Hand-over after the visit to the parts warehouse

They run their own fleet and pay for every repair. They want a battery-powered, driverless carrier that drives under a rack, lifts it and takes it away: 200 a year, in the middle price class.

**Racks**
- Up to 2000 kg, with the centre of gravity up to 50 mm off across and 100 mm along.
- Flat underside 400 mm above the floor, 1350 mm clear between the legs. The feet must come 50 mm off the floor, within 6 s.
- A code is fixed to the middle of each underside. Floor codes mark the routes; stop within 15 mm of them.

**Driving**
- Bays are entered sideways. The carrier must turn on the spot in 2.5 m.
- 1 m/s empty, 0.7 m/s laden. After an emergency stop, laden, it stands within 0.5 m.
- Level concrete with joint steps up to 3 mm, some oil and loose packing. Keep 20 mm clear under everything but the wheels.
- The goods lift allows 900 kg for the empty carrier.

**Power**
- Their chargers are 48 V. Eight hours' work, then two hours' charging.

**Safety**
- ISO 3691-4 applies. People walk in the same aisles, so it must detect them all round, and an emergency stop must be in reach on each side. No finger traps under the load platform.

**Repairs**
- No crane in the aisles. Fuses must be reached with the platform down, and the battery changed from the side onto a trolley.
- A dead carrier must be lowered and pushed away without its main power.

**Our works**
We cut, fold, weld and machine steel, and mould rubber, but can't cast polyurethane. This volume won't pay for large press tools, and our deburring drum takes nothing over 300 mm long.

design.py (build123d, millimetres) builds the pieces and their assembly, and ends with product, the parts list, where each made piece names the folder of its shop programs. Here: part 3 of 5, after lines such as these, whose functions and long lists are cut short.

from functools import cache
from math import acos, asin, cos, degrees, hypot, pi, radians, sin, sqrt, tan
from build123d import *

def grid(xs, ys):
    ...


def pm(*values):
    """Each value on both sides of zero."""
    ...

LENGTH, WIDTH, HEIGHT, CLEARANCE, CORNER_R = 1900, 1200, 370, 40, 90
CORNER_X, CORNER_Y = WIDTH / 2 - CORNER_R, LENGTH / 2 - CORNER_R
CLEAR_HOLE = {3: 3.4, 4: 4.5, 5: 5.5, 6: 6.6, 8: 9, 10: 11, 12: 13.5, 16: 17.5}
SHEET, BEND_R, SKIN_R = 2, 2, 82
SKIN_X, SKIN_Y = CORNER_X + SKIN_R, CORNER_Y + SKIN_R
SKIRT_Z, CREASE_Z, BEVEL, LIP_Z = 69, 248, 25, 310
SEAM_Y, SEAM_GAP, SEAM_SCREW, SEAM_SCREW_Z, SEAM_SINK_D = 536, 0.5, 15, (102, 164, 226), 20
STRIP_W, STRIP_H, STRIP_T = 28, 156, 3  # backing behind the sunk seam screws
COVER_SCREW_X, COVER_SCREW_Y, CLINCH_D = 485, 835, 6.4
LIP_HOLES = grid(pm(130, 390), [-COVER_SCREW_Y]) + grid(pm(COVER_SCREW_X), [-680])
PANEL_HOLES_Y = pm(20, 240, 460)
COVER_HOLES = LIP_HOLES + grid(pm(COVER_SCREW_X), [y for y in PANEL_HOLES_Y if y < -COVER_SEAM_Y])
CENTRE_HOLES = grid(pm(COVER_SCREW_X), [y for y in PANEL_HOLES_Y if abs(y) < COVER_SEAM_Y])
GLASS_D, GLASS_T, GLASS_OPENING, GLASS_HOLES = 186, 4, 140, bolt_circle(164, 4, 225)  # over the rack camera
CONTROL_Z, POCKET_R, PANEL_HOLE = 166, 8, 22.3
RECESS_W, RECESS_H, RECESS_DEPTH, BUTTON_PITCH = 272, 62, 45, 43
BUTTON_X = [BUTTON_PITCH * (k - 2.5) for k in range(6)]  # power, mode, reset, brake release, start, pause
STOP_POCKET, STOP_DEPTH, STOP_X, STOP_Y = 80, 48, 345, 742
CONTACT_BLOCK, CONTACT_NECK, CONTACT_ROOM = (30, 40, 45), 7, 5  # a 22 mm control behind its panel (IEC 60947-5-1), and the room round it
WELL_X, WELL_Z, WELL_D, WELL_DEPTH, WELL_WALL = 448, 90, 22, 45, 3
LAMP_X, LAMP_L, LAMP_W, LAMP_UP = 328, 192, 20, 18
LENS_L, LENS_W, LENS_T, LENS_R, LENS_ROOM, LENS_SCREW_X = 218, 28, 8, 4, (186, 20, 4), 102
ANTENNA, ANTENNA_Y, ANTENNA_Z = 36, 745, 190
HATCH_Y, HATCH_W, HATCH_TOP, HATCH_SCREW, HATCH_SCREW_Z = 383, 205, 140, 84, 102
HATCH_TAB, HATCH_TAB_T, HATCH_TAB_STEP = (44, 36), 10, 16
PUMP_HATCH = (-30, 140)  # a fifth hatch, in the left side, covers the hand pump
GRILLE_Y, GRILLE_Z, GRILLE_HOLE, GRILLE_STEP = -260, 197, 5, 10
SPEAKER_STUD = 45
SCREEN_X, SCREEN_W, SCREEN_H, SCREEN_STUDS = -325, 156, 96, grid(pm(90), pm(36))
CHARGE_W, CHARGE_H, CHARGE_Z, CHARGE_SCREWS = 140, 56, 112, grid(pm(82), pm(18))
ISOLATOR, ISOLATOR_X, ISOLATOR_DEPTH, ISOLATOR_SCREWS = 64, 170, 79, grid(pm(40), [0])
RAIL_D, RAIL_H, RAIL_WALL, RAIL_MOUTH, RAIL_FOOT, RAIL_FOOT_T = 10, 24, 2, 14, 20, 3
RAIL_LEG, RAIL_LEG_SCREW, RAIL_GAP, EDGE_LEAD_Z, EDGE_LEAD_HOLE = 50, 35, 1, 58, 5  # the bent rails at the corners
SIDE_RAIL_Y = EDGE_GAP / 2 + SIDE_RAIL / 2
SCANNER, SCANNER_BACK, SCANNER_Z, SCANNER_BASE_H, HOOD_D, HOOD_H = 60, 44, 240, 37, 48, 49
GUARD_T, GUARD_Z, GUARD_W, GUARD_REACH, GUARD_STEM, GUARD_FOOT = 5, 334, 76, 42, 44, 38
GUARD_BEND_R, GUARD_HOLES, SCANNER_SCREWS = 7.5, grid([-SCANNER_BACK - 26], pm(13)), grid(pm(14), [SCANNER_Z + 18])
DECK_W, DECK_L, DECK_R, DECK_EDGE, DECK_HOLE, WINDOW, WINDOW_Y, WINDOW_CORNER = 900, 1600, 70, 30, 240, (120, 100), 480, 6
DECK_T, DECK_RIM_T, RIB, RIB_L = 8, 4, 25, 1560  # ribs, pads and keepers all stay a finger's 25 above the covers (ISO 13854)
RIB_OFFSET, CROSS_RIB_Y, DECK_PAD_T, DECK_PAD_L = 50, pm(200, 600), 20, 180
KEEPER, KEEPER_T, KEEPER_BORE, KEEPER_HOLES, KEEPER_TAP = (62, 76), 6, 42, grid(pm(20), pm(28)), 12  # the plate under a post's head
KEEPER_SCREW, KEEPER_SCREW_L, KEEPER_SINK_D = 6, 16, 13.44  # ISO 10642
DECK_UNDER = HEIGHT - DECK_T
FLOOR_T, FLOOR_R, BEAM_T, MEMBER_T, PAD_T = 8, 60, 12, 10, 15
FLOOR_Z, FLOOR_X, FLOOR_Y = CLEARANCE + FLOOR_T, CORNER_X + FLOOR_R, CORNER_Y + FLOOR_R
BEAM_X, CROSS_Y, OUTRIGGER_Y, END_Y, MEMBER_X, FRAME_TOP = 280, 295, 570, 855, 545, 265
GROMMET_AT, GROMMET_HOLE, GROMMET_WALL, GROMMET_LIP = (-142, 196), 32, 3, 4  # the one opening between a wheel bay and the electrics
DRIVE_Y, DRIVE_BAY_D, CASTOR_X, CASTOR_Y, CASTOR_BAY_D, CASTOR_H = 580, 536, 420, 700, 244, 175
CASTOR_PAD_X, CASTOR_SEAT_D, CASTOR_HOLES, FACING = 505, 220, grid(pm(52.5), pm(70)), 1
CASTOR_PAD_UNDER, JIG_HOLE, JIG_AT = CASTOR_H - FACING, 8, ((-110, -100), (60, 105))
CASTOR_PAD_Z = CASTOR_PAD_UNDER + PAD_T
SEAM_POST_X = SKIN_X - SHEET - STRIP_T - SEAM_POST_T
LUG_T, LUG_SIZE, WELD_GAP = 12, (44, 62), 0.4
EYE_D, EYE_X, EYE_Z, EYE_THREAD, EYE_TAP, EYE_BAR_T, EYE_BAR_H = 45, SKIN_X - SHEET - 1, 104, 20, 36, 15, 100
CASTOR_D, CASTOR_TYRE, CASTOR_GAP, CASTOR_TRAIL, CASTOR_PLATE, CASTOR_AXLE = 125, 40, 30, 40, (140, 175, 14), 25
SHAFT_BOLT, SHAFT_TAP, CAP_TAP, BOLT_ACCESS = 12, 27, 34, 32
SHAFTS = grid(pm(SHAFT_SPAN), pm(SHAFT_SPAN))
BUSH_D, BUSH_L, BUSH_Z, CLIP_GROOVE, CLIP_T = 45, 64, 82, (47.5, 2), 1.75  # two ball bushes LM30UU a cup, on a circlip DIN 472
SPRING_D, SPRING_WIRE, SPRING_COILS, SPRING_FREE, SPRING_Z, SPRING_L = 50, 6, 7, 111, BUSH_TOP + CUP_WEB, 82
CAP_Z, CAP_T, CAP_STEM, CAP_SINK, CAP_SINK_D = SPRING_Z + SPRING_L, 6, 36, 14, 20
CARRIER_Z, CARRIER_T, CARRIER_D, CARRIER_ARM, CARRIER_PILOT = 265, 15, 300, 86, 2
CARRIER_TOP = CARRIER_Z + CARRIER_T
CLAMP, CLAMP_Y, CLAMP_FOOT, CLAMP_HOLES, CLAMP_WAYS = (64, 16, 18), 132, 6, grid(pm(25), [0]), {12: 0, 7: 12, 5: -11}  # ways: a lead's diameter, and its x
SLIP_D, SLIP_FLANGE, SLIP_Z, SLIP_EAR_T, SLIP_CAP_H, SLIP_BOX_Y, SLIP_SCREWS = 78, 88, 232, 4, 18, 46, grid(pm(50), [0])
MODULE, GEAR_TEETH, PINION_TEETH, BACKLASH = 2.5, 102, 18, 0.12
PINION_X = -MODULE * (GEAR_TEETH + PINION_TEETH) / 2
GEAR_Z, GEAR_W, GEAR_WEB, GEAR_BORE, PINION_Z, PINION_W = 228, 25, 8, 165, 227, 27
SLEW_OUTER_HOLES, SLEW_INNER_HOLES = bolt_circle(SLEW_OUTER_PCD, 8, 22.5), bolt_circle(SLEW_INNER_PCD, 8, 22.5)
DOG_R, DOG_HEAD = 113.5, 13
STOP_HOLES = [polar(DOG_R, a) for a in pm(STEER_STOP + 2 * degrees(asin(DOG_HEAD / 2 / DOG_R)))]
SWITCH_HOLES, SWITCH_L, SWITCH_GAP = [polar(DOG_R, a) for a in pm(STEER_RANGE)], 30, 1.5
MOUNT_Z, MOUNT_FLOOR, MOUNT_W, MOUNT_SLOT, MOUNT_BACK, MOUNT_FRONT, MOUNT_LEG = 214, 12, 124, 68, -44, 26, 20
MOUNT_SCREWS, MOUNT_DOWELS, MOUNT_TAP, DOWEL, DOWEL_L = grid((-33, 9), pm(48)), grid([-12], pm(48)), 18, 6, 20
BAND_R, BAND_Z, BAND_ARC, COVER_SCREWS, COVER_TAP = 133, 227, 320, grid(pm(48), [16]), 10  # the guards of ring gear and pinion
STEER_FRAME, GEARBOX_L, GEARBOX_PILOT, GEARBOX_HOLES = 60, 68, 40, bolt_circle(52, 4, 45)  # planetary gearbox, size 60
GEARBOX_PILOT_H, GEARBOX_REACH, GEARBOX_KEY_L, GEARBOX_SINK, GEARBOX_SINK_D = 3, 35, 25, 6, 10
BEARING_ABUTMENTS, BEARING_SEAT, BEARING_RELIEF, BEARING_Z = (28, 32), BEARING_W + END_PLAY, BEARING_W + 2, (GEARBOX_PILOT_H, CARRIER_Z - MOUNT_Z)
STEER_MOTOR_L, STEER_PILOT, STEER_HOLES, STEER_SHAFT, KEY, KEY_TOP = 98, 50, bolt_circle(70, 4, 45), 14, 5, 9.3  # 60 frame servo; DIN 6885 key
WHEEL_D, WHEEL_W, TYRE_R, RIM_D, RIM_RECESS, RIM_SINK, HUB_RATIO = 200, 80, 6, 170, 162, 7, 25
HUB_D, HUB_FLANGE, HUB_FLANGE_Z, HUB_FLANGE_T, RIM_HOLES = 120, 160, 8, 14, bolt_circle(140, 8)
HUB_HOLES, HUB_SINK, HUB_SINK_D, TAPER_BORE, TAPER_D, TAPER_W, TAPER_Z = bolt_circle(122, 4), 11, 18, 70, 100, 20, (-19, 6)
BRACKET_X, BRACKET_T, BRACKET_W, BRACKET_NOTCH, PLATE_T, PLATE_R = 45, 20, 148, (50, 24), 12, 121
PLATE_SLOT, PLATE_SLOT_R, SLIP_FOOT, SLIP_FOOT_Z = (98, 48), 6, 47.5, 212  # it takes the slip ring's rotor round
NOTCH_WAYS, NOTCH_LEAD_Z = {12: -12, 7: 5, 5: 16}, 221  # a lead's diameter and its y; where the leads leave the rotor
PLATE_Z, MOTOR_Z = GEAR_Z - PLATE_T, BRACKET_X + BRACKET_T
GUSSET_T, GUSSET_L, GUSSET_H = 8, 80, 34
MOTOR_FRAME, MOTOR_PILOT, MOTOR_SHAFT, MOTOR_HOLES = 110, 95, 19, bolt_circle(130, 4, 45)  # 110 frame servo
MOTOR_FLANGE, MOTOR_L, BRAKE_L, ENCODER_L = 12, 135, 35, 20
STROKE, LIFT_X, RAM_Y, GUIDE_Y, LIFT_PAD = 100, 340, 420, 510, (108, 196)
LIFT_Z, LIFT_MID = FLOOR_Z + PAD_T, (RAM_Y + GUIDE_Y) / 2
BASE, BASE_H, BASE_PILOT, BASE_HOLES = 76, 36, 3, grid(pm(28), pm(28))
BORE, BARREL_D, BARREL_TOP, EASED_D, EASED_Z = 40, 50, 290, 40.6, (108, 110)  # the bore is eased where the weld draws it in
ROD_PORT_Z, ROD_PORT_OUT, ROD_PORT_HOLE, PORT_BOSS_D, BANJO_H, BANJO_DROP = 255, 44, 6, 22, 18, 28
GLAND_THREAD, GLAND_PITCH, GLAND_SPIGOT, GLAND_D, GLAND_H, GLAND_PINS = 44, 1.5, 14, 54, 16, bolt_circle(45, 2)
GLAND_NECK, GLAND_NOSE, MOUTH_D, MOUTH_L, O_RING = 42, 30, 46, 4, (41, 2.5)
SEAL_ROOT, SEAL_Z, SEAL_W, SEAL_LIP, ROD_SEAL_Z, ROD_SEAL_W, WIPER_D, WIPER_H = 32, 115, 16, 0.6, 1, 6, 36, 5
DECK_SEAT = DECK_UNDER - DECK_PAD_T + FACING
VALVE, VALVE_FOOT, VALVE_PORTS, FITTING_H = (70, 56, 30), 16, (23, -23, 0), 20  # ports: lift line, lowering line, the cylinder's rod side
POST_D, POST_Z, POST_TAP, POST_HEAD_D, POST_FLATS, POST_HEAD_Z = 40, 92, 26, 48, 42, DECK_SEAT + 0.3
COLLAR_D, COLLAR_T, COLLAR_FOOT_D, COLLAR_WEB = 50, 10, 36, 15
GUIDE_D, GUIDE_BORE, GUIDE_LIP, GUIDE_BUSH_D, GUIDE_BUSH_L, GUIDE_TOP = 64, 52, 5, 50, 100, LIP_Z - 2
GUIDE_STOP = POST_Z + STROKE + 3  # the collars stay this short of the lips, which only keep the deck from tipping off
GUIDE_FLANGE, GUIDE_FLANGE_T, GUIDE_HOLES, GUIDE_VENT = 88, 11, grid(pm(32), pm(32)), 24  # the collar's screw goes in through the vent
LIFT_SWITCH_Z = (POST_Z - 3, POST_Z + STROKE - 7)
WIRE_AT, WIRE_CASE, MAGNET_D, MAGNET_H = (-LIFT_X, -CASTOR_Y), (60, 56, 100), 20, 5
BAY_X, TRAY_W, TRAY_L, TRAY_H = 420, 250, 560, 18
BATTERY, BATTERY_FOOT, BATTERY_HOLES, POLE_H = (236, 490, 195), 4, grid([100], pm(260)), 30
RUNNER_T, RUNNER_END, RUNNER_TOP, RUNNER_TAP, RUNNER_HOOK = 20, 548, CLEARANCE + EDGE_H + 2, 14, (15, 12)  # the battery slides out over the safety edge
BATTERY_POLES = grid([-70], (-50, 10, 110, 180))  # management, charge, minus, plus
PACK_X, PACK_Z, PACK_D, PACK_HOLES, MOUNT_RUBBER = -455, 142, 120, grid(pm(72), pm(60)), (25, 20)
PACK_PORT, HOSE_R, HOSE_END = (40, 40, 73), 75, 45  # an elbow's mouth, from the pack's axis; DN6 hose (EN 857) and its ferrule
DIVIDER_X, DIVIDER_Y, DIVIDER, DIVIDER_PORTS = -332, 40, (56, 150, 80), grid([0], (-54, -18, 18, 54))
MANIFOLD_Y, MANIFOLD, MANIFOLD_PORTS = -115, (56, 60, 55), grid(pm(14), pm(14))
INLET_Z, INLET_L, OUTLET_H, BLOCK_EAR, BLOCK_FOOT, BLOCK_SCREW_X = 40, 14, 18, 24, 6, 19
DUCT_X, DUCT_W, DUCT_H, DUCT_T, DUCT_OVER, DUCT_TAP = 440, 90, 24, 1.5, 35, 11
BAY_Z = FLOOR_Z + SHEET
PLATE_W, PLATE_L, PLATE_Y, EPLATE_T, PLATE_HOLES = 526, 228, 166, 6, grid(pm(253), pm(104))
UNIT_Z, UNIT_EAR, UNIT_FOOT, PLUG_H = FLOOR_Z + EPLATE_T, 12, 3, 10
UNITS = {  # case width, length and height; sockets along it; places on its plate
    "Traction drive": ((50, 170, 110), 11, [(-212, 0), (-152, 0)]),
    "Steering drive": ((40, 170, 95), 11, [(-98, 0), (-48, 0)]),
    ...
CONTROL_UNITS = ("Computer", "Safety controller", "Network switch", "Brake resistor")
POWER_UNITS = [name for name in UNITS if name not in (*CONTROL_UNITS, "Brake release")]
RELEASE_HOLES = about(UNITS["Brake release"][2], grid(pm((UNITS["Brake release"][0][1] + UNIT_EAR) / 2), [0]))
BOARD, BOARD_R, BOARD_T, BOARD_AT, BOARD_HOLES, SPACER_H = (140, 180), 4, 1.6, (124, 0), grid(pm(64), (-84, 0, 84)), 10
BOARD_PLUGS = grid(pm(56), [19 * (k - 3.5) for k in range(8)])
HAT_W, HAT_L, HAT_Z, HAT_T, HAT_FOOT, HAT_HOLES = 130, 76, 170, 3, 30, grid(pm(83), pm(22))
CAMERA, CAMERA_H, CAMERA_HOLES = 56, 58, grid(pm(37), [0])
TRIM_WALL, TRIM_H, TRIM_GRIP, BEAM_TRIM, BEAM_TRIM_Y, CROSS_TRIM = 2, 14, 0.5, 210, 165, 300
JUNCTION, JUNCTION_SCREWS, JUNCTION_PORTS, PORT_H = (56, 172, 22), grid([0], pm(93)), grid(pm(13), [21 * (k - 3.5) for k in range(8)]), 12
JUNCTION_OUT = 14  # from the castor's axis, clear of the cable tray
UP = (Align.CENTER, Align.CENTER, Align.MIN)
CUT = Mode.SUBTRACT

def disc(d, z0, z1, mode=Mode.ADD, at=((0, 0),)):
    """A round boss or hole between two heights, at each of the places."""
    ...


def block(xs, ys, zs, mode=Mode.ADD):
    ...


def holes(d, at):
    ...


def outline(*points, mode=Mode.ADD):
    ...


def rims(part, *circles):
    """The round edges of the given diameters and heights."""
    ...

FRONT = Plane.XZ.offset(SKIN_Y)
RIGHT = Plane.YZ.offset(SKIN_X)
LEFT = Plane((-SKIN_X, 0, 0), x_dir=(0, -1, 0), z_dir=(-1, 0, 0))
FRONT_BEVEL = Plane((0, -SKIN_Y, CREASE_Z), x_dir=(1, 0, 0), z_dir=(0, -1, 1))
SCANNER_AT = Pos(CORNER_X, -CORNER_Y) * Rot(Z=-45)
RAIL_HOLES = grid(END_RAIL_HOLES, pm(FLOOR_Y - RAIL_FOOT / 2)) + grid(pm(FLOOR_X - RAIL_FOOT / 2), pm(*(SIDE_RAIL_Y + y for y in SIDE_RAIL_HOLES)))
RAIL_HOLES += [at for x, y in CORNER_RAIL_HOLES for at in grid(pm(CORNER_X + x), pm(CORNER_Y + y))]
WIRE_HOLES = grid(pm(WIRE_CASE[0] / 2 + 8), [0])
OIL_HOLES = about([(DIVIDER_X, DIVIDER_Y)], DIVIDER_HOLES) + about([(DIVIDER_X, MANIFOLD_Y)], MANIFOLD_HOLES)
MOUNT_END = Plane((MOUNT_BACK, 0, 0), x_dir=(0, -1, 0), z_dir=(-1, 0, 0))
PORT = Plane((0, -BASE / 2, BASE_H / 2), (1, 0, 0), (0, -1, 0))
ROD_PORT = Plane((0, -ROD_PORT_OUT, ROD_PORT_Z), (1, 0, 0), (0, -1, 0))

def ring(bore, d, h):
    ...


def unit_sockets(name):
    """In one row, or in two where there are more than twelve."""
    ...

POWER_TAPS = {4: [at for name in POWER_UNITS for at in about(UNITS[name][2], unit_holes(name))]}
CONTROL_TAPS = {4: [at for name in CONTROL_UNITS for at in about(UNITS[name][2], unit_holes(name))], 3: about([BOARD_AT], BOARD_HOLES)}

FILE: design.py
@cache
def make_battery():
    w, l, h = BATTERY
    with BuildPart() as p:
        with BuildSketch():
            RectangleRounded(w, l + 56, 6)
            holes(CLEAR_HOLE[8], BATTERY_HOLES)
        extrude(amount=BATTERY_FOOT)
        with BuildSketch():
            RectangleRounded(w, l, 8)
        extrude(amount=h)
        for y in pm(l / 4):
            block((w / 2 - 20, w), (y - 50, y + 50), (h - 70, h - 40), CUT)  # grips to draw it out by
        for x, y in BATTERY_POLES:
            block((x - 15, x + 25), (y - 13, y + 13), (h, h + POLE_H))
    return p.part


@cache
def make_charging_contacts():
    depth = SKIN_Y - SHEET - 1 - END_Y - MEMBER_T / 2
    with BuildPart() as p:
        with BuildSketch():
            RectangleRounded(CHARGE_W + 44, CHARGE_H, 5)
            holes(CLEAR_HOLE[6], CHARGE_SCREWS)
        extrude(amount=8)
        with BuildSketch():
            RectangleRounded(CHARGE_W, CHARGE_H, 6)
        extrude(amount=depth - 3)
        for y in pm(14):
            block(pm(CHARGE_W / 2 - 12), (y - 8, y + 8), (0, depth))
    return p.part


@cache
def make_isolator():
    # its handle lies sunk in a shroud, and its two cables enter from above
    with BuildPart() as p:
        with BuildSketch():
            RectangleRounded(ISOLATOR + 32, ISOLATOR, 6)
            holes(CLEAR_HOLE[5], ISOLATOR_SCREWS)
        extrude(amount=4)
        with BuildSketch():
            RectangleRounded(ISOLATOR, ISOLATOR, 6)
        extrude(amount=ISOLATOR_DEPTH)
        disc(ISOLATOR - 8, ISOLATOR_DEPTH - 24, ISOLATOR_DEPTH, CUT)
        with BuildSketch(Plane.XY.offset(ISOLATOR_DEPTH - 24)):
            SlotOverall(ISOLATOR - 16, 10, rotation=90)
        extrude(amount=22)
    return p.part


def edge_trim(t, length):
    """A sprung U along y that grips an edge of that thickness, whose top is z = 0."""
    with BuildPart() as p:
        with BuildSketch(Plane.XZ):
            with Locations((0, TRIM_WALL)):
                Rectangle(t + 2 * TRIM_WALL, TRIM_H, align=(Align.CENTER, Align.MAX))
            fillet(vertices().group_by(Axis.Y)[-1], TRIM_WALL)
            outline((-t / 2, 0), (TRIM_GRIP - t / 2, -TRIM_H), (t / 2 - TRIM_GRIP, -TRIM_H), (t / 2, 0), mode=CUT)
        extrude(amount=length / 2, both=True)
    return p.part


@cache
def make_beam_trim():
    return edge_trim(BEAM_T, BEAM_TRIM)


@cache
def make_cross_trim():
    return edge_trim(MEMBER_T, CROSS_TRIM)


@cache
def make_junction_box():
    w, l, h = JUNCTION
    with BuildPart() as p:
        with BuildSketch():
            RectangleRounded(w, l + 28, 5)
            holes(CLEAR_HOLE[5], JUNCTION_SCREWS)
        extrude(amount=4)
        block(pm(w / 2), pm(l / 2), (0, h))
        disc(14, h, h + PORT_H, at=JUNCTION_PORTS)
    return p.part


@cache
def make_scanner():
    with BuildPart() as p:
        with BuildSketch():
            RectangleRounded(SCANNER, SCANNER, 6)
        extrude(amount=SCANNER_BASE_H)
        block((-SCANNER_BACK, 0), pm(GUARD_STEM / 2), (0, SCANNER_BASE_H - 6))
        disc(14, -8, 0, at=[(-24, 0)])
        with Locations(Plane.YZ):
            disc(4, -SCANNER_BACK, 8 - SCANNER_BACK, CUT, [(y, z - SCANNER_Z) for y, z in SCANNER_SCREWS])
    return p.part


@cache
def make_scanner_hood():
    with BuildPart() as p:
        disc(HOOD_D, 0, HOOD_H)
        fillet(rims(p, (HOOD_D, HOOD_H)), 3)
    return p.part


def panel_barrel():
    """The M22 barrel of a control whose collar lies on z = 0."""
    disc(22, -14, 0)
    disc(20, -22, -14)

@cache
def make_contact_block():
    """It clips on a control's barrel behind the nut; z = 0 is the back of the panel."""
    w, h, depth = CONTACT_BLOCK
    with BuildPart() as p:
        with BuildSketch(Plane.XY.offset(-depth)):
            RectangleRounded(w, h, 2)
        extrude(amount=depth - CONTACT_NECK)
        disc(22.2, -12.5, 0, CUT)
        disc(20, -20.5, 0, CUT)
    return p.part


@cache
def make_emergency_stop():
    with BuildPart() as p:
        panel_barrel()
        disc(29, 0, 22)
        disc(40, 22, 44)
        fillet(rims(p, (40, 44)), 7)
    return p.part


@cache
def make_stop_legend():
    return ring(PANEL_HOLE, 66, 1)


@cache
def make_push_button():
    with BuildPart() as p:
        panel_barrel()
        disc(29, 0, 14)
        disc(24, 14, 36)
        fillet(rims(p, (24, 36), (29, 14)), 2)
    return p.part


@cache
def make_mode_selector():
    with BuildPart() as p:
        panel_barrel()
        disc(29, 0, 14)
        with BuildSketch(Plane.XY.offset(14)):
            SlotOverall(28, 8, rotation=90)
        extrude(amount=24)
    return p.part


@cache
def make_power_button():
    with BuildPart() as p:
        panel_barrel()
        disc(26, 0, 6)
        disc(17, 6, 13)
        fillet(rims(p, (17, 13), (26, 6)), 2)
    return p.part


@cache
def make_touchscreen():
    with BuildPart() as p:
        with BuildSketch():
            RectangleRounded(SCREEN_W - 1, SCREEN_H - 1, POCKET_R)
        extrude(amount=-32)
        with BuildSketch(Plane.XY.offset(-SHEET)):
            RectangleRounded(SCREEN_W + 40, SCREEN_H + 12, 6)
            holes(CLEAR_HOLE[4], SCREEN_STUDS)
        extrude(amount=-3)
    return p.part


@cache
def make_speaker():
    with BuildPart() as p:
        with BuildSketch():
            Circle(38)
            SlotCenterToCenter(2 * SPEAKER_STUD, 14)
            holes(CLEAR_HOLE[4], grid(pm(SPEAKER_STUD), [0]))
        extrude(amount=-3)
        with Locations((0, 0, -15)):
            Cone(18, 35, 12, align=UP)
        disc(40, -26, -15)
        with Locations((0, 0, -11)):
            Cone(14, 33, 11, align=UP, mode=CUT)
    return p.part


@cache
def make_antenna():
    with BuildPart() as p:
        with BuildSketch():
            RectangleRounded(ANTENNA - 1.6, ANTENNA - 1.6, 2.5)
        extrude(amount=-SHEET)
        with BuildSketch(Plane.XY.offset(-SHEET)):
            RectangleRounded(ANTENNA + 20, ANTENNA + 20, 6)
        extrude(amount=-10)
    return p.part


# ---------------------------------------------------------------- fasteners
HEX_KEY = {3: 2.5, 4: 3, 5: 4, 6: 5, 8: 6, 10: 8, 12: 10}
CAP_HEAD = {3: 5.5, 4: 7, 5: 8.5, 6: 10, 8: 13, 10: 16, 12: 18}
BUTTON_HEAD = {5: (9.5, 2.75, 3), 6: (10.5, 3.3, 4)}


@cache
def make_cap_screw(d, length):
    with BuildPart() as p:
        disc(d, -length, 0)
        disc(CAP_HEAD[d], 0, d)
        chamfer(rims(p, (d, -length), (CAP_HEAD[d], d)), min(0.12 * d, 0.6))
        with BuildSketch(Plane.XY.offset(d)):
            RegularPolygon(HEX_KEY[d] / 2, 6, major_radius=False)
        extrude(amount=-0.55 * d, mode=CUT)
    return p.part


@cache
def make_button_screw(d, length):
    head, h, key = BUTTON_HEAD[d]
    with BuildPart() as p:
        with BuildSketch(Plane.XZ):
            with BuildLine():
                Polyline((0.6 * key, h), (0, h), (0, -length), (d / 2 - 0.6, -length), (d / 2, 0.6 - length), (d / 2, 0), (head / 2, 0), (head / 2, 0.15 * h))
                RadiusArc((0.6 * key, h), (head / 2, 0.15 * h), 0.55 * head)
            make_face()
        revolve(axis=Axis.Z)
        with BuildSketch(Plane.XY.offset(h)):
            RegularPolygon(key / 2, 6, major_radius=False)
        extrude(amount=-0.6 * h, mode=CUT)
    return p.part


@cache
def make_keeper_screw():
    r, head = KEEPER_SCREW / 2, KEEPER_SINK_D / 2
    with BuildPart() as p:
        with BuildSketch(Plane.XZ):
            outline((0, 0), (0, -KEEPER_SCREW_L), (r - 0.6, -KEEPER_SCREW_L), (r, 0.6 - KEEPER_SCREW_L), (r, r - head), (head, 0))
        revolve(axis=Axis.Z)
        with BuildSketch():
            RegularPolygon(2, 6, major_radius=False)
        extrude(amount=-2.6, mode=CUT)
    return p.part


@cache
def make_shaft_bolt():
    with BuildPart() as p:
        with BuildSketch():
            RegularPolygon(9, 6, major_radius=False)
        extrude(amount=7.5)
        disc(SHAFT_BOLT, -2 * PAD_T, 0)
        chamfer(rims(p, (SHAFT_BOLT, -2 * PAD_T)), 0.6)
    return p.part


@cache
def make_nut(d, across, h, collar=0):
    with BuildPart() as p:
        with BuildSketch():
            RegularPolygon(across / 2, 6, major_radius=False)
        extrude(amount=h)
        if collar:
            disc(0.9 * across, h, h + collar)
        disc(d, 0, h + collar, CUT)
    return p.part


@cache
def make_clinch_nut():
    with BuildPart() as p:
        disc(8.7, 0, 2)
        disc(CLINCH_D, -0.9, 0)
        disc(5, -0.9, 2, CUT)
    return p.part


@cache
def make_pin(d, length):
    with BuildPart() as p:
        disc(d, 0, length)
        chamfer(rims(p, (d, length)), 0.1 * d)
    return p.part


# ---------------------------------------------------------------- places; copies are numbered front first
ENDS = [Location(), Rot(Z=180)]
FLIP = Rot(X=180)


def spread(places, points, z=0, then=Location()):
    return [place * Pos(x, y, z) * then for place in places for x, y in points]


def within(places, *inner):
    return [place * at for place in places for at in inner]


def across(y, t):
    """A plate that stands across the robot, centred on y."""
    return Pos(Y=y + t / 2) * Plane.XZ.location


def along(x, t):
    return Pos(X=x - t / 2) * Plane.YZ.location


HERE = [Location()]
FACES, SIDES = within(ENDS, FRONT.location), within(ENDS, RIGHT.location)
STOPS = within(ENDS, FRONT.location * Pos(STOP_X, CONTROL_Z), LEFT.location * Pos(STOP_Y, CONTROL_Z))
BUTTONS = spread(FACES[:1], grid(BUTTON_X, [CONTROL_Z]), -RECESS_DEPTH)
WELLS = spread(FACES, grid(pm(WELL_X), [WELL_Z]), -SHEET - WELL_DEPTH)
LAMPS = spread(within(ENDS, FRONT_BEVEL.location), grid(pm(LAMP_X), [LAMP_UP]), -SHEET - LENS_T)
SHELL_SEAMS = within(ENDS, RIGHT.location * Pos(X=-SEAM_Y - SEAM_SCREW), LEFT.location * Pos(X=SEAM_Y + SEAM_SCREW))
PANEL_SEAMS = spread(SIDES, grid(pm(SEAM_Y - SEAM_SCREW), [0]))
HATCHES = spread(SIDES, grid(pm(HATCH_Y), [HATCH_SCREW_Z])) + spread(SIDES[1:], [PUMP_HATCH])
SPEAKERS, SCREEN = spread(SIDES, [(GRILLE_Y, GRILLE_Z)]), spread(FACES[1:], [(SCREEN_X, CONTROL_Z)])
SCANNERS = within(ENDS, SCANNER_AT)
CORNERS = within(ENDS, Pos(-CORNER_X, -CORNER_Y) * Rot(Z=180), Pos(CORNER_X, -CORNER_Y) * Rot(Z=-90))
CROSS_MEMBERS, END_MEMBERS = within(ENDS, across(-CROSS_Y, MEMBER_T)), within(ENDS, across(-END_Y, MEMBER_T))
JUNCTIONS, CHARGER = spread(ENDS, [(-CASTOR_X, -CASTOR_Y - JUNCTION_OUT)], CASTOR_PAD_Z), spread(END_MEMBERS[1:], [(0, CHARGE_Z)], MEMBER_T)
SHUT_OFF = spread(END_MEMBERS[1:], [(ISOLATOR_X, CHARGE_Z)], MEMBER_T)
DRIVES = within(ENDS, Pos(Y=-DRIVE_Y))
AXLES = within(DRIVES, Pos(Z=WHEEL_D / 2) * Plane.YZ.location)
MOTORS, MOUNTS = within(AXLES, Pos(Z=MOTOR_Z)), within(DRIVES, Pos(PINION_X, 0, MOUNT_Z))
STEER_MOTORS, PINIONS = within(MOUNTS, Pos(Z=-GEARBOX_L) * Rot(Y=180)), within(MOUNTS, Rot(Z=180 / PINION_TEETH))
CASTORS = spread(HERE, grid(pm(CASTOR_X), pm(CASTOR_Y)))
CYLINDERS = spread(ENDS, grid(pm(LIFT_X), [-RAM_Y]), then=Rot(Z=180))
GUIDES = within(ENDS, Pos(-LIFT_X, -GUIDE_Y) * Rot(Z=180), Pos(LIFT_X, -GUIDE_Y))
LIFT_PADS = spread(ENDS, grid(pm(LIFT_X), [-LIFT_MID]), then=Rot(Z=180))
KEEPERS = within(GUIDES, Pos(Z=DECK_SEAT) * FLIP)
SWITCHES = spread(DRIVES, SWITCH_HOLES, GEAR_Z + GEAR_W + 8 + SWITCH_GAP)
GUIDE_PORTS = spread(within(GUIDES, Plane.YZ.location), grid([0], LIFT_SWITCH_Z), GUIDE_BORE / 2 + 0.5)
LIFT_SWITCHES, DECK_SWITCH = GUIDE_PORTS[:2], GUIDE_PORTS[2:3]
WIRE_PLACE = [Pos(*WIRE_AT, CASTOR_PAD_Z) * Rot(Z=90)]
POWER, CONTROL = [Pos(0, PLATE_Y, UNIT_Z)], [Pos(0, -PLATE_Y, UNIT_Z)]
BOARD_PLACE = spread(CONTROL, [BOARD_AT])
TRAYS = spread(HERE, grid(pm(DUCT_X), pm((CROSS_Y + OUTRIGGER_Y) / 2)), FRAME_TOP)
PACK = [Pos(PACK_X, 0, BAY_Z + MOUNT_RUBBER[1])]

AT = {
    # frame
    "Floor plate": [Pos(Z=CLEARANCE)],
    "Main beam": [along(x, BEAM_T) for x in pm(BEAM_X)],
    "Cross member": CROSS_MEMBERS,
    "End member": END_MEMBERS,
    "Outrigger": within(ENDS, across(-OUTRIGGER_Y, MEMBER_T), across(OUTRIGGER_Y, MEMBER_T)),
    "Right castor pad": spread(ENDS, [(CASTOR_X, -CASTOR_Y)], CASTOR_PAD_UNDER),
    "Left castor pad": spread(ENDS, [(-CASTOR_X, -CASTOR_Y)], CASTOR_PAD_UNDER),
    "Lift pad": within(LIFT_PADS, Pos(Z=FLOOR_Z)),
    "Seam post": within(SIDES, Pos(SEAM_Y, SEAM_SCREW_Z[1], SEAM_POST_X - SKIN_X), Pos(-SEAM_Y, SEAM_SCREW_Z[1], SEAM_POST_X - SKIN_X) * Rot(Z=180)),
    "Shell lug": within(WELLS, Pos(Z=-LUG_T)),
    "Socket bar": within(SIDES, Pos(HATCH_Y, EYE_Z, MEMBER_X - EYE_BAR_T - SKIN_X), Pos(-HATCH_Y, EYE_Z, MEMBER_X - SKIN_X) * Rot(Y=180)),
    "Lifting socket": spread(SIDES, grid(pm(-HATCH_Y), [EYE_Z]), MEMBER_X - EYE_BAR_T - SKIN_X),
    "Battery runner": [across(y, RUNNER_T) for _, y in BATTERY_HOLES],
    "Shaft boss": spread(DRIVES, SHAFTS, FLOOR_Z),
    # castors
    "Castor plate": CASTORS,
    "Castor fork": CASTORS,
    "Castor wheel": spread(CASTORS, grid(pm((CASTOR_GAP + CASTOR_TYRE) / 2), [CASTOR_TRAIL]), CASTOR_D / 2, Rot(Y=90)),
    "Castor screw": spread(CASTORS, CASTOR_HOLES, CASTOR_PAD_Z),
    # suspension
    "Suspension shaft": spread(DRIVES, SHAFTS),
    "Shaft bolt": spread(DRIVES, SHAFTS, FLOOR_Z, FLIP),
    "Spring": spread(DRIVES, SHAFTS, SPRING_Z),
    "Spring cap": spread(DRIVES, SHAFTS),
    "Spring screw": spread(DRIVES, SHAFTS, CAP_Z + CAP_T - CAP_SINK),
    "Carrier": within(DRIVES, Pos(Z=CARRIER_Z)),
    "Spring cup": spread(DRIVES, SHAFTS),
    "Suspension bush": within(spread(DRIVES, SHAFTS), Pos(Z=BUSH_Z), Pos(Z=BUSH_Z + BUSH_L)),
    "Bush circlip": spread(DRIVES, SHAFTS, BUSH_Z - CLIP_T),
    "Slip ring": DRIVES,
    "Slip ring rotor": DRIVES,
    "Slip ring screw": spread(DRIVES, SLIP_SCREWS, CARRIER_TOP + SLIP_EAR_T),
    "Lead clamp": within(DRIVES, Pos(0, CLAMP_Y, CARRIER_TOP)),
    "Clamp screw": spread(within(DRIVES, Pos(Y=CLAMP_Y)), CLAMP_HOLES, CARRIER_TOP + CLAMP_FOOT),
    # steering
    "Slewing inner ring": within(DRIVES, Pos(Z=GEAR_Z + GEAR_WEB)),
    "Slewing outer ring": within(DRIVES, Pos(Z=GEAR_Z + GEAR_WEB)),
    "Carrier screw": spread(DRIVES, SLEW_INNER_HOLES, CARRIER_TOP),
    "Stop screw": spread(DRIVES, STOP_HOLES, CARRIER_Z, FLIP),
    "Steering switch": SWITCHES,
    "Switch nut": spread(DRIVES, SWITCH_HOLES, CARRIER_TOP),
    "Steering mount": MOUNTS,
    "Mount dowel": spread(MOUNTS, MOUNT_DOWELS, CARRIER_Z - MOUNT_Z - DOWEL_L / 2),
    "Mount screw": spread(MOUNTS, MOUNT_SCREWS, CARRIER_TOP - MOUNT_Z),
    "Steering gearbox": MOUNTS,
    "Steering output": PINIONS,
    "Steering sun": MOUNTS,
    "Gearbox screw": spread(MOUNTS, GEARBOX_HOLES, MOUNT_FLOOR - GEARBOX_SINK),
    "Steering motor": STEER_MOTORS,
    "Steering rotor": STEER_MOTORS,
    "Steering encoder": STEER_MOTORS,
    "Steering motor screw": spread(STEER_MOTORS, STEER_HOLES, 7),
    "Pinion": PINIONS,
    "Pinion inner ring": within(MOUNTS, *[Pos(Z=z) for z in BEARING_Z]),
    "Pinion outer ring": within(MOUNTS, *[Pos(Z=z) for z in BEARING_Z]),
    "Pinion cover": within(MOUNTS, MOUNT_END.location),
    "Pinion cover screw": spread(within(MOUNTS, MOUNT_END.location), COVER_SCREWS, SHEET),
    "Gear guard": within(DRIVES, Pos(Z=BAND_Z) * Rot(Z=-BAND_ARC / 2)),
    "Ring gear": within(DRIVES, Pos(Z=GEAR_Z)),
    "Dog screw": within(DRIVES, Pos(DOG_R, 0, GEAR_Z + GEAR_W)),
    "Gear screw": spread(DRIVES, SLEW_OUTER_HOLES, PLATE_Z, FLIP),
    # traction
    "Drive plate": within(DRIVES, Pos(Z=PLATE_Z)),
    "Wheel bracket": within(AXLES, Pos(Z=BRACKET_X)),
    "Gusset": within(DRIVES, *[Pos(BRACKET_X, 0, PLATE_Z) * across(y, GUSSET_T) for y in pm((BRACKET_W - GUSSET_T) / 2)]),
    "Hub spindle": AXLES,
    "Hub shell": AXLES,
    "Hub sun": AXLES,
    "Hub bearing": within(AXLES, *[Pos(Z=z) for z in TAPER_Z]),
    "Hub screw": spread(AXLES, HUB_HOLES, MOTOR_Z - HUB_SINK),
    "Rim": AXLES,
    "Tyre": AXLES,
    "Rim screw": spread(AXLES, RIM_HOLES, RIM_SINK - WHEEL_W / 2, FLIP),
    "Traction motor": MOTORS,
    "Traction rotor": MOTORS,
    "Traction brake": MOTORS,
    "Traction encoder": MOTORS,
    "Traction motor screw": spread(MOTORS, MOTOR_HOLES, MOTOR_FLANGE),
    # lift
    "Cylinder base": within(CYLINDERS, Pos(Z=LIFT_Z)),
    "Cylinder barrel": CYLINDERS,
    "Port boss": CYLINDERS,
    "Cylinder gland": within(CYLINDERS, Pos(Z=BARREL_TOP)),
    "Gland seal": within(CYLINDERS, Pos(Z=BARREL_TOP - MOUTH_L / 2)),
    "Rod seal": within(CYLINDERS, Pos(Z=BARREL_TOP + ROD_SEAL_Z)),
    "Wiper": within(CYLINDERS, Pos(Z=BARREL_TOP + GLAND_H - WIPER_H)),
    "Ram": CYLINDERS,
    "Piston seal": within(CYLINDERS, Pos(Z=SEAL_Z)),
    "Holding valve": within(CYLINDERS, Pos(Z=LIFT_Z) * PORT.location),
    "Rod banjo": within(CYLINDERS, ROD_PORT.location),
    "Cylinder screw": spread(CYLINDERS, BASE_HOLES, LIFT_Z + BASE_H),
    "Guide housing": GUIDES,
    "Guide flange": within(GUIDES, Pos(Z=LIFT_Z)),
    "Guide bush": within(GUIDES, Pos(Z=GUIDE_STOP + GUIDE_LIP)),
    "Guide wiper": within(GUIDES, Pos(Z=GUIDE_TOP - WIPER_H - 1)),
    "Guide screw": spread(GUIDES, GUIDE_HOLES, LIFT_Z + GUIDE_FLANGE_T),
    "Guide post": within(GUIDES, Rot(Z=90)),
    "Post collar": GUIDES,
    "Collar screw": within(GUIDES, Pos(Z=POST_Z - COLLAR_WEB) * FLIP),
    "Lift switch": LIFT_SWITCHES,
    "Deck switch": DECK_SWITCH,
    "Lift switch nut": within(LIFT_SWITCHES + DECK_SWITCH, Pos(Z=(GUIDE_D - GUIDE_BORE) / 2 - 0.5)),
    "Wire encoder": WIRE_PLACE,
    "Draw wire": WIRE_PLACE,
    "Wire magnet": [Pos(*WIRE_AT, DECK_UNDER - MAGNET_H)],
    "Encoder screw": spread(WIRE_PLACE, WIRE_HOLES, 4),
    "Drip tray": [Pos(-BAY_X, 0, FLOOR_Z)],
    "Rubber mount": spread(PACK, PACK_HOLES, -MOUNT_RUBBER[1]),
    "Power pack": PACK,
    "Pack screw": spread(PACK, PACK_HOLES, 6),
    "Flow divider": [Pos(DIVIDER_X, DIVIDER_Y, BAY_Z)],
    "Lowering manifold": [Pos(DIVIDER_X, MANIFOLD_Y, BAY_Z) * Rot(Z=180)],
    "Divider screw": spread(HERE, OIL_HOLES, BAY_Z + BLOCK_FOOT),
    # deck
    "Deck plate": [Pos(Z=DECK_UNDER)],
    "Deck rim": within(ENDS, Pos(Z=HEIGHT - DECK_EDGE)),
    "Deck collar": [Pos(Z=HEIGHT - DECK_EDGE)],
    "Window collar": within([Pos(0, WINDOW_Y, HEIGHT - DECK_EDGE)], *ENDS),
    "Long rib": spread(HERE, grid(pm(LIFT_X - RIB_OFFSET, LIFT_X + RIB_OFFSET), [0]), DECK_UNDER - RIB / 2, Rot(Z=90)),
    "Cross rib": spread(HERE, grid([0], CROSS_RIB_Y), DECK_UNDER - RIB / 2),
    "Deck pad": within(LIFT_PADS, Pos(Z=DECK_UNDER - DECK_PAD_T)),
    "Post keeper": KEEPERS,
    "Keeper screw": spread(KEEPERS, KEEPER_HOLES, KEEPER_T),
    # electrics
    "Battery": [Pos(BAY_X, 0, RUNNER_TOP)],
    "Battery screw": spread([Pos(X=BAY_X)], BATTERY_HOLES, RUNNER_TOP + BATTERY_FOOT),
    "Power plate": within(POWER, Pos(Z=-EPLATE_T)),
    "Control plate": within(CONTROL, Pos(Z=-EPLATE_T)),
    "Plate screw": spread(CONTROL + POWER, PLATE_HOLES),
    **{name: spread(plate, UNITS[name][2]) for plate, names in ((POWER, POWER_UNITS), (CONTROL, CONTROL_UNITS)) for name in names},
    "Brake release": spread(HERE, UNITS["Brake release"][2], FLOOR_Z, Rot(Z=90)),
    "Unit screw": spread(CONTROL, CONTROL_TAPS[4], UNIT_FOOT) + spread(POWER, POWER_TAPS[4], UNIT_FOOT) + spread(HERE, RELEASE_HOLES, FLOOR_Z + UNIT_FOOT),
    "Spacer": spread(BOARD_PLACE, BOARD_HOLES),
    "Control board": within(BOARD_PLACE, Pos(Z=SPACER_H)),
    "Board screw": spread(BOARD_PLACE, BOARD_HOLES, SPACER_H + BOARD_T),
    "Camera bracket": [Pos(Z=FLOOR_Z)],
    "Bracket screw": spread(HERE, HAT_HOLES, FLOOR_Z + HAT_T),
    "Code camera": [Pos(Z=HAT_Z), Pos(Z=HAT_Z - HAT_T) * Rot(Y=180)],
    "Camera screw": spread(HERE, CAMERA_HOLES, HAT_Z + 4),
    "Camera nut": spread(HERE, CAMERA_HOLES, HAT_Z - HAT_T - 4, FLIP),
    "Cable tray": TRAYS,
    "Tray screw": spread(TRAYS, grid([0], pm((OUTRIGGER_Y - CROSS_Y) / 2)), DUCT_T),
    "Beam trim": spread(HERE, grid(pm(BEAM_X), pm(BEAM_TRIM_Y)), FRAME_TOP),
    "Cross trim": spread(HERE, grid([0], pm(CROSS_Y)), FRAME_TOP, Rot(Z=90)),
    "Lead grommet": spread(CROSS_MEMBERS, [GROMMET_AT]),
    "Junction box": JUNCTIONS,
    "Junction screw": spread(JUNCTIONS, JUNCTION_SCREWS, 4),
    "Charging contacts": CHARGER,
    "Contact screw": spread(CHARGER, CHARGE_SCREWS, 8),
    "Isolator": SHUT_OFF,
    "Isolator screw": spread(SHUT_OFF, ISOLATOR_SCREWS, 4),
    "Scanner guard": SCANNERS,
    "Guard screw": spread(SCANNERS, GUARD_HOLES, CASTOR_PAD_Z + GUARD_T),
    "Scanner": within(SCANNERS, Pos(Z=SCANNER_Z)),
    "Scanner hood": within(SCANNERS, Pos(Z=SCANNER_Z + SCANNER_BASE_H)),
    "Scanner screw": spread(within(SCANNERS, Plane.YZ.location), SCANNER_SCREWS, -SCANNER_BACK - GUARD_T, FLIP),
    # safety edges
    "End rail": within(ENDS, Pos(Y=-FLOOR_Y) * Rot(Z=-90)),
    "Side rail": spread(ENDS, grid([FLOOR_X], pm(SIDE_RAIL_Y))),
    "Corner rail": CORNERS,
    "Corner foot": within(CORNERS, Pos(Z=FLOOR_Z)),
    "Rail screw": spread(HERE, RAIL_HOLES, FLOOR_Z + RAIL_FOOT_T),
    "Safety edge": ENDS,
    # shells
    "Front skirt": ENDS[:1],
    "Rear skirt": ENDS[1:],
    "Shoulder": ENDS,
    "Bevel corner": within(ENDS, Pos(-CORNER_X, -CORNER_Y) * Rot(Z=180)),
    "Upper wall": ENDS,
    "Lip": within(ENDS, Pos(Z=LIP_Z - SHEET)),
    "Lip nut": spread(ENDS, LIP_HOLES, LIP_Z - SHEET, FLIP),
    "Button bezel": spread(FACES[:1], [(0, CONTROL_Z)], -SHEET),
    "Button pocket": spread(FACES[:1], [(0, CONTROL_Z)]),
    "Stop pocket": STOPS,
    "Screw well": WELLS,
    "Well screw": within(WELLS, Pos(Z=WELL_WALL)),
    "Seam strip": spread(SHELL_SEAMS + PANEL_SEAMS, [(0, SEAM_SCREW_Z[1])], -SHEET - STRIP_T),
    "Seam screw": spread(SHELL_SEAMS + PANEL_SEAMS, grid([0], SEAM_SCREW_Z), -SHEET),
    "Side panel": ENDS[:1],
    "Left side panel": ENDS[1:],
    "Panel nut": spread(ENDS, grid([COVER_SCREW_X], PANEL_HOLES_Y), LIP_Z - SHEET, FLIP),
    "Hatch": within(HATCHES, Pos(Z=-SHEET)),
    "Hatch strip": spread(HATCHES, grid(pm(HATCH_SCREW), [0]), -SHEET - STRIP_T),
    "Hatch tab": within(HATCHES, *[turn * Pos(HATCH_SCREW, 0, -SHEET - HATCH_TAB_T) for turn in ENDS]),
    "Hatch screw": spread(HATCHES, grid(pm(HATCH_SCREW), [0]), -SHEET),
    "Top cover": within(ENDS, Pos(Z=LIP_Z)),
    "Centre cover": [Pos(Z=LIP_Z)],
    "Cover screw": spread(ENDS, COVER_HOLES, LIP_Z + SHEET) + spread(HERE, CENTRE_HOLES, LIP_Z + SHEET),
    "Window nut": spread(HERE, GLASS_HOLES, LIP_Z, FLIP),
    "Camera window": [Pos(Z=LIP_Z + SHEET)],
    "Window screw": spread(HERE, GLASS_HOLES, LIP_Z + SHEET + GLASS_T),
    # what the shells carry
    "Lamp lens": LAMPS,
    "Lamp board": within(LAMPS, Pos(Z=-BOARD_T)),
    "Lamp screw": spread(LAMPS, grid(pm(LENS_SCREW_X), [0]), -BOARD_T, FLIP),
    "Stop legend": within(STOPS, Pos(Z=-STOP_DEPTH)),
    "Emergency stop": within(STOPS, Pos(Z=1 - STOP_DEPTH)),
    "Stop nut": within(STOPS, Pos(Z=-STOP_DEPTH - SHEET) * FLIP),
    "Power button": BUTTONS[:1],
    "Mode selector": BUTTONS[1:2],
    "Push button": BUTTONS[2:],
    "Button nut": within(BUTTONS, Pos(Z=-SHEET) * FLIP),
    "Stop contacts": within(STOPS, Pos(Z=-STOP_DEPTH - SHEET)),
    "Button contacts": within(BUTTONS[:1] + BUTTONS[2:], Pos(Z=-SHEET)),
    "Mode contacts": within(BUTTONS[1:2], Pos(Z=-SHEET)),
    "Antenna": spread(SIDES, [(-ANTENNA_Y, ANTENNA_Z)]),
    "Speaker": within(SPEAKERS, Pos(Z=-SHEET)),
    "Speaker stud": spread(SPEAKERS, grid(pm(SPEAKER_STUD), [0]), then=FLIP),
    "Speaker nut": spread(SPEAKERS, grid(pm(SPEAKER_STUD), [0]), -SHEET - 3, FLIP),
    "Touchscreen": SCREEN,
    "Screen stud": spread(SCREEN, SCREEN_STUDS, then=FLIP),
    "Screen nut": spread(SCREEN, SCREEN_STUDS, -SHEET - 3, FLIP),
}

# Screws of the drives, the lift and the deck go in with medium threadlocker, which is not drawn
CAP_SCREWS = {
    "Castor screw": (12, 30), "Carrier screw": (8, 30), "Stop screw": (8, 12), "Mount screw": (8, 30), "Gearbox screw": (5, 14), "Steering motor screw": (5, 16),
    "Spring screw": (12, 50), "Slip ring screw": (5, 14), "Dog screw": (8, 16), "Gear screw": (8, 35), "Hub screw": (10, 25), "Rim screw": (6, 55), "Traction motor screw": (8, 30),
    "Cylinder screw": (10, 50), "Guide screw": (8, 25), "Collar screw": (12, 35), "Encoder screw": (6, 12), "Pack screw": (8, 14), "Divider screw": (8, 16),
    "Battery screw": (8, 14), "Plate screw": (6, 14), "Unit screw": (4, 8), "Board screw": (3, 6), "Bracket screw": (6, 10), "Camera screw": (4, 20),
    "Junction screw": (5, 12), "Contact screw": (6, 16), "Guard screw": (6, 16), "Scanner screw": (4, 12), "Rail screw": (5, 10),
    "Well screw": (8, 14), "Lamp screw": (3, 8), "Clamp screw": (5, 16), "Pinion cover screw": (4, 10), "Isolator screw": (5, 12),
}
BUTTON_SCREWS = {"Tray screw": (5, 10), "Seam screw": (6, 12), "Hatch screw": (6, 10), "Cover screw": (5, 8), "Window screw": (5, 10)}


def make_screw(name):
    return make_cap_screw(*CAP_SCREWS[name]) if name in CAP_SCREWS else make_button_screw(*BUTTON_SCREWS[name])


# ---------------------------------------------------------------- leads and hoses
DRIVE_NAMES = ("front", "rear")
LANE_Z, TUBE_Z, TOP_Z, LEAVE_Y = FRAME_TOP + 8, 301, CARRIER_TOP + 10, 215

RED, BLACK, ORANGE, GREY, GREEN, YELLOW, BLUE, VIOLET = (f"{c} rubber" for c in ("red", "black", "orange", "grey", "green", "yellow", "blue", "#6a3fa0"))


def spot(place, *at):
    return (place * Pos(*at)).position


def socket(name, k, copy=0):
    return spot(AT[name][copy], *unit_sockets(name)[k])


def plug(k):
    return spot(AT["Control board"][0], *BOARD_PLUGS[k], BOARD_T)


def on(body, *points):
    return [(body, p) for p in points]


def down(end, z):
    """From height z down into a socket."""
    return [Vector(end.X, end.Y, z), end]


def hop(start, end, z, *via):
    """Up from one socket, across at height z, and down into another."""
    return [*down(start, z)[::-1], *[Vector(x, y, z) for x, y in via], *down(end, z)]


def lead(d, colour, corners, radius=None):
    """A cable through corner points, each on the frame or (body, point); its bends have 3.3 diameters, if no radius is given."""
    corners = [c if isinstance(c, tuple) else ("frame", c) for c in corners]
    ways = [(b[1] - a[1]).normalized() for a, b in zip(corners, corners[1:])]
    through = [(*corners[0], ways[0])]
    for (body, at), a, b in zip(corners[1:], ways, ways[1:]):
        back = max((radius or 3.3 * d) * tan(radians(a.get_angle(b)) / 2), 2)
        through += [(body, at - a * back, a), (body, at + b * back, b)]
    through.append((*corners[-1], ways[-1]))
    kept = [p for p, q in zip(through, through[1:] + [None]) if q is None or (q[1] - p[1]).length > 2]
    return {"d": d, "finish": colour, "through": [[body, [round(v, 2) for v in at], [round(v, 4) for v in way]] for body, at, way in kept]}


def drive_leads(k):
    """Motor, encoder, brake and switch leads of one drive, to its two servo drives and the brake release; those of the wheel end on each side of the slip ring."""
    name, base = DRIVE_NAMES[k], DRIVES[k]
    at = lambda *points: [spot(base, *p) for p in points]
    bay, leads = DRIVE_Y - CROSS_Y, []
    wheel_leads = (
        (12, ORANGE, MOTOR_L - 32, 167, socket("Traction drive", 0, k)),
        (7, GREEN, MOTOR_L + BRAKE_L, 167, socket("Traction drive", 1, k)),
        (5, GREY, MOTOR_L + 8, 160, socket("Brake release", 6 - 3 * k)),
    )
    for d, colour, start, z, end in wheel_leads:
        x, y, high = CLAMP_WAYS[d], NOTCH_WAYS[d], LANE_Z + (14 if d == 5 else 5)
        way = [Vector(-190 + 2 * x, -200, high)] if k == 0 else []
        leads.append(lead(d, colour, on(f"{name} turntable", *at((MOTOR_Z + start, y, z), (150, y, z), (BRACKET_X, y, NOTCH_LEAD_Z), (SLIP_FOOT / 2, y, NOTCH_LEAD_Z)))))
        leads.append(lead(d, colour, on(f"{name} carrier", *at((x, SLIP_BOX_Y, TOP_Z), (x, 170, TOP_Z))) + at((x, bay - 20, high)) + way + down(end, high)))
    for d, colour, y, low, side, pin in ((7, ORANGE, 10, 50, -1, 0), (6, GREEN, -11, 81, 1, 1)):
        x, z = (v + 4 * side for v in GROMMET_AT)
        hanging = at((PINION_X - 40, y, MOUNT_Z - GEARBOX_L - low), (PINION_X - 40, y, z), (PINION_X - 40, 100, z))
        leads.append(lead(d, colour, on(f"{name} carrier", *hanging) + at((x, 220, z), (x, bay + 30, z)) + down(socket("Steering drive", pin, k), z)))
    for pin, ((x, y), lane) in enumerate(zip(SWITCH_HOLES, (-104, -94)), 2):
        z = LANE_Z + 5 * (pin - 2)
        top = at((x - 4, y, TOP_Z - 2), (lane, y, TOP_Z - 2), (lane, 160, TOP_Z - 2))
        leads.append(lead(4, BLACK, on(f"{name} carrier", *top) + at((lane, bay - 20, z)) + down(socket("Steering drive", pin, k), z)))
    return leads


def homeward(k, x, end, layer=0):
    """From a corner of end k, along the tray at x, over the main beam and down into a socket at the front."""
    shift, z = (abs(x) - DUCT_X) / 2, LANE_Z + layer
    points = [spot(ENDS[k], x, -OUTRIGGER_Y - 70, LANE_Z), spot(ENDS[k], x, shift - LEAVE_Y, z)]
    if k:
        inner = -(232 - shift) * x / abs(x)
        points += [Vector(inner, LEAVE_Y - shift, z), Vector(inner, -50, z)]
    return points + down(end, z)


def end_leads(k):
    """Lamps, stops, controls, safety edge, scanner, antenna and speaker of one end. The shell's leads are plugged in from above once it is on."""
    at = lambda *points: [spot(ENDS[k], *p) for p in points]
    port = lambda n: spot(JUNCTIONS[k], *JUNCTION_PORTS[n], JUNCTION[2] + PORT_H)
    lamp = lambda n: [spot(AT["Lamp board"][2 * k + n], 0, 0, z) for z in (0, -40)]
    contacts = lambda place, z: [(p := spot(place, 0, CONTACT_BLOCK[1] / 2, -20)), Vector(p.X, p.Y, z)]
    aisle = -END_Y - MEMBER_T / 2 - 15

    def into(n, y, z):
        """Along the aisle behind the skirt, then over the castor pad and down into a port; a lead to a further port lies higher."""
        return at((JUNCTION_PORTS[n][0] - CASTOR_X, y, z)) + down(port(n), z)

    def out_of(n, x):
        """Up from a port, and into the tray at x."""
        return down(port(n), LANE_Z)[::-1] + at((x, -OUTRIGGER_Y - 20, LANE_Z))

    leads = [
        lead(4, YELLOW, at(*[(-CORNER_X - r, -CORNER_Y - r, EDGE_LEAD_Z) for r in ((FLOOR_R + RAIL_WALL) / sqrt(2), 16)], (-CORNER_X - 16, -CORNER_Y - 16, 248)) + into(0, aisle + 32, 248)),
        lead(5, GREY, lamp(0) + at((-LAMP_X - 40, aisle - 22, 254)) + into(1, aisle - 22, 254)),
        lead(5, YELLOW, contacts(AT["Stop contacts"][2 * k], 260) + at((STOP_X - 60, aisle - 9, 260)) + into(2, aisle - 9, 260)),
        lead(5, GREY, lamp(1) + at((LAMP_X - 60, aisle - 16, 266)) + into(3, aisle - 16, 266)),
        lead(5, YELLOW, contacts(AT["Stop contacts"][2 * k + 1], 266) + down(port(4), 266)),
        lead(6, BLACK, [spot(SCANNERS[k], -24, 0, z) for z in (SCANNER_Z - 8, 208)] + at((506, -770, 208), (DUCT_X + 32, -710, 235)) + homeward(k, DUCT_X + 32, socket("Safety controller", 1 + k))),
        lead(4, BLACK, at((SKIN_X - 12, -ANTENNA_Y, ANTENNA_Z), (540, -ANTENNA_Y, ANTENNA_Z), (540, -ANTENNA_Y, 240), (DUCT_X + 16, -700, 240)) + homeward(k, DUCT_X + 16, socket("Computer", 3 + k), 6)),
        lead(4, BLACK, at((SKIN_X - 22, GRILLE_Y, GRILLE_Z + 20), (SKIN_X - 22, GRILLE_Y, 250), (496, GRILLE_Y + 7, 250), (490, GRILLE_Y + 7, 284), (480, -LEAVE_Y - 30, 290)) + homeward(k, DUCT_X - 60, socket("Computer", 5 + k), 17)[1:]),
    ]
    for n, x, colour, end, layer in ((15, 32 - DUCT_X, YELLOW, socket("Safety controller", 3 + k), 0), (7, 6 - DUCT_X, GREY, plug(4 + k), 9)):
        leads.append(lead(8, colour, out_of(n, x) + homeward(k, x, end, layer)[1:]))
    if k == 0:  # power, mode, reset and brake release each have a lead and a port of their own; start and pause share the fifth
        blocks = within(BUTTONS, Pos(Z=-SHEET))
        leads += [lead(4, colour, contacts(blocks[n], 238 + 6 * n) + into(8 + n, aisle, 238 + 6 * n)) for n, colour in enumerate((BLUE, YELLOW, YELLOW, RED, GREY))]
        a, b = (spot(place, 0, -CONTACT_BLOCK[1] / 2, -20) for place in blocks[4:])
        wake = spot(AT["Battery"][0], BATTERY_POLES[0][0], BATTERY_POLES[0][1] - 13, BATTERY[2] + POLE_H - 3)
        leads += [
            lead(4, GREY, [a, a - Vector(0, 0, 22), b - Vector(0, 0, 22), b]),
            lead(4, BLUE, out_of(6, -DUCT_X - 5) + at((-DUCT_X - 5, -CROSS_Y + 20, LANE_Z), (-DUCT_X - 5, -LEAVE_Y + 25, wake.Z), (wake.X, -LEAVE_Y + 25, wake.Z)) + [wake]),
            lead(6, YELLOW, out_of(14, 20 - DUCT_X) + homeward(0, 20 - DUCT_X, socket("Safety controller", 18), 16)[1:]),
            lead(4, RED, out_of(13, 40 - DUCT_X) + homeward(0, 40 - DUCT_X, socket("Brake release", 4), 9)[1:]),
        ]
    return leads


def oil_lines():
    """Two hoses from the power pack, and steel tubes from the flow divider and the lowering manifold to each cylinder's holding valve."""
    tube = lambda corners: lead(8, "zinc steel", corners)
    fitting = lambda k, n: spot(AT["Holding valve"][k], VALVE_PORTS[n], VALVE[1] - VALVE_FOOT + FITTING_H, VALVE[2] / 2)
    lifts = [spot(AT["Flow divider"][0], x, y, DIVIDER[2] + OUTLET_H) for x, y in DIVIDER_PORTS]
    lowers = [spot(AT["Lowering manifold"][0], x, y, MANIFOLD[2] + OUTLET_H) for x, y in MANIFOLD_PORTS]
    lines = [tube([fitting(k, 2), spot(banjo, 0, -BANJO_DROP, BANJO_H / 2)]) for k, banjo in enumerate(AT["Rod banjo"])]
    for name, size, side in (("Flow divider", DIVIDER, 1), ("Lowering manifold", MANIFOLD, -1)):
        start = Vector(PACK_X + PACK_PORT[0], side * PACK_PORT[1], PACK_Z + PACK_PORT[2])
        end, turn = (spot(AT[name][0], 0, size[1] / 2 + INLET_L + out, INLET_Z) for out in (0, HOSE_END + HOSE_R))
        lines.append(lead(12, BLACK, [start, Vector(start.X, turn.Y, start.Z), turn, end], HOSE_R))
    for k, n, end, z, y in ((0, 0, lifts[0], 200, -60), (0, 1, lowers[1], 200, -200), (3, 0, lifts[3], 200, 150), (3, 1, lowers[3], 212, -85)):  # through the cross members
        lines.append(tube(hop(fitting(k, n), end, z, (fitting(k, n).X, y))))
    for k, n, end, y in ((1, 0, lifts[1], -262), (1, 1, lowers[0], -250), (2, 0, lifts[2], 250), (2, 1, lowers[2], 262)):  # over the main beams
        lines.append(tube(hop(fitting(k, n), end, TUBE_Z, (fitting(k, n).X, y), (end.X, y))))
    return lines
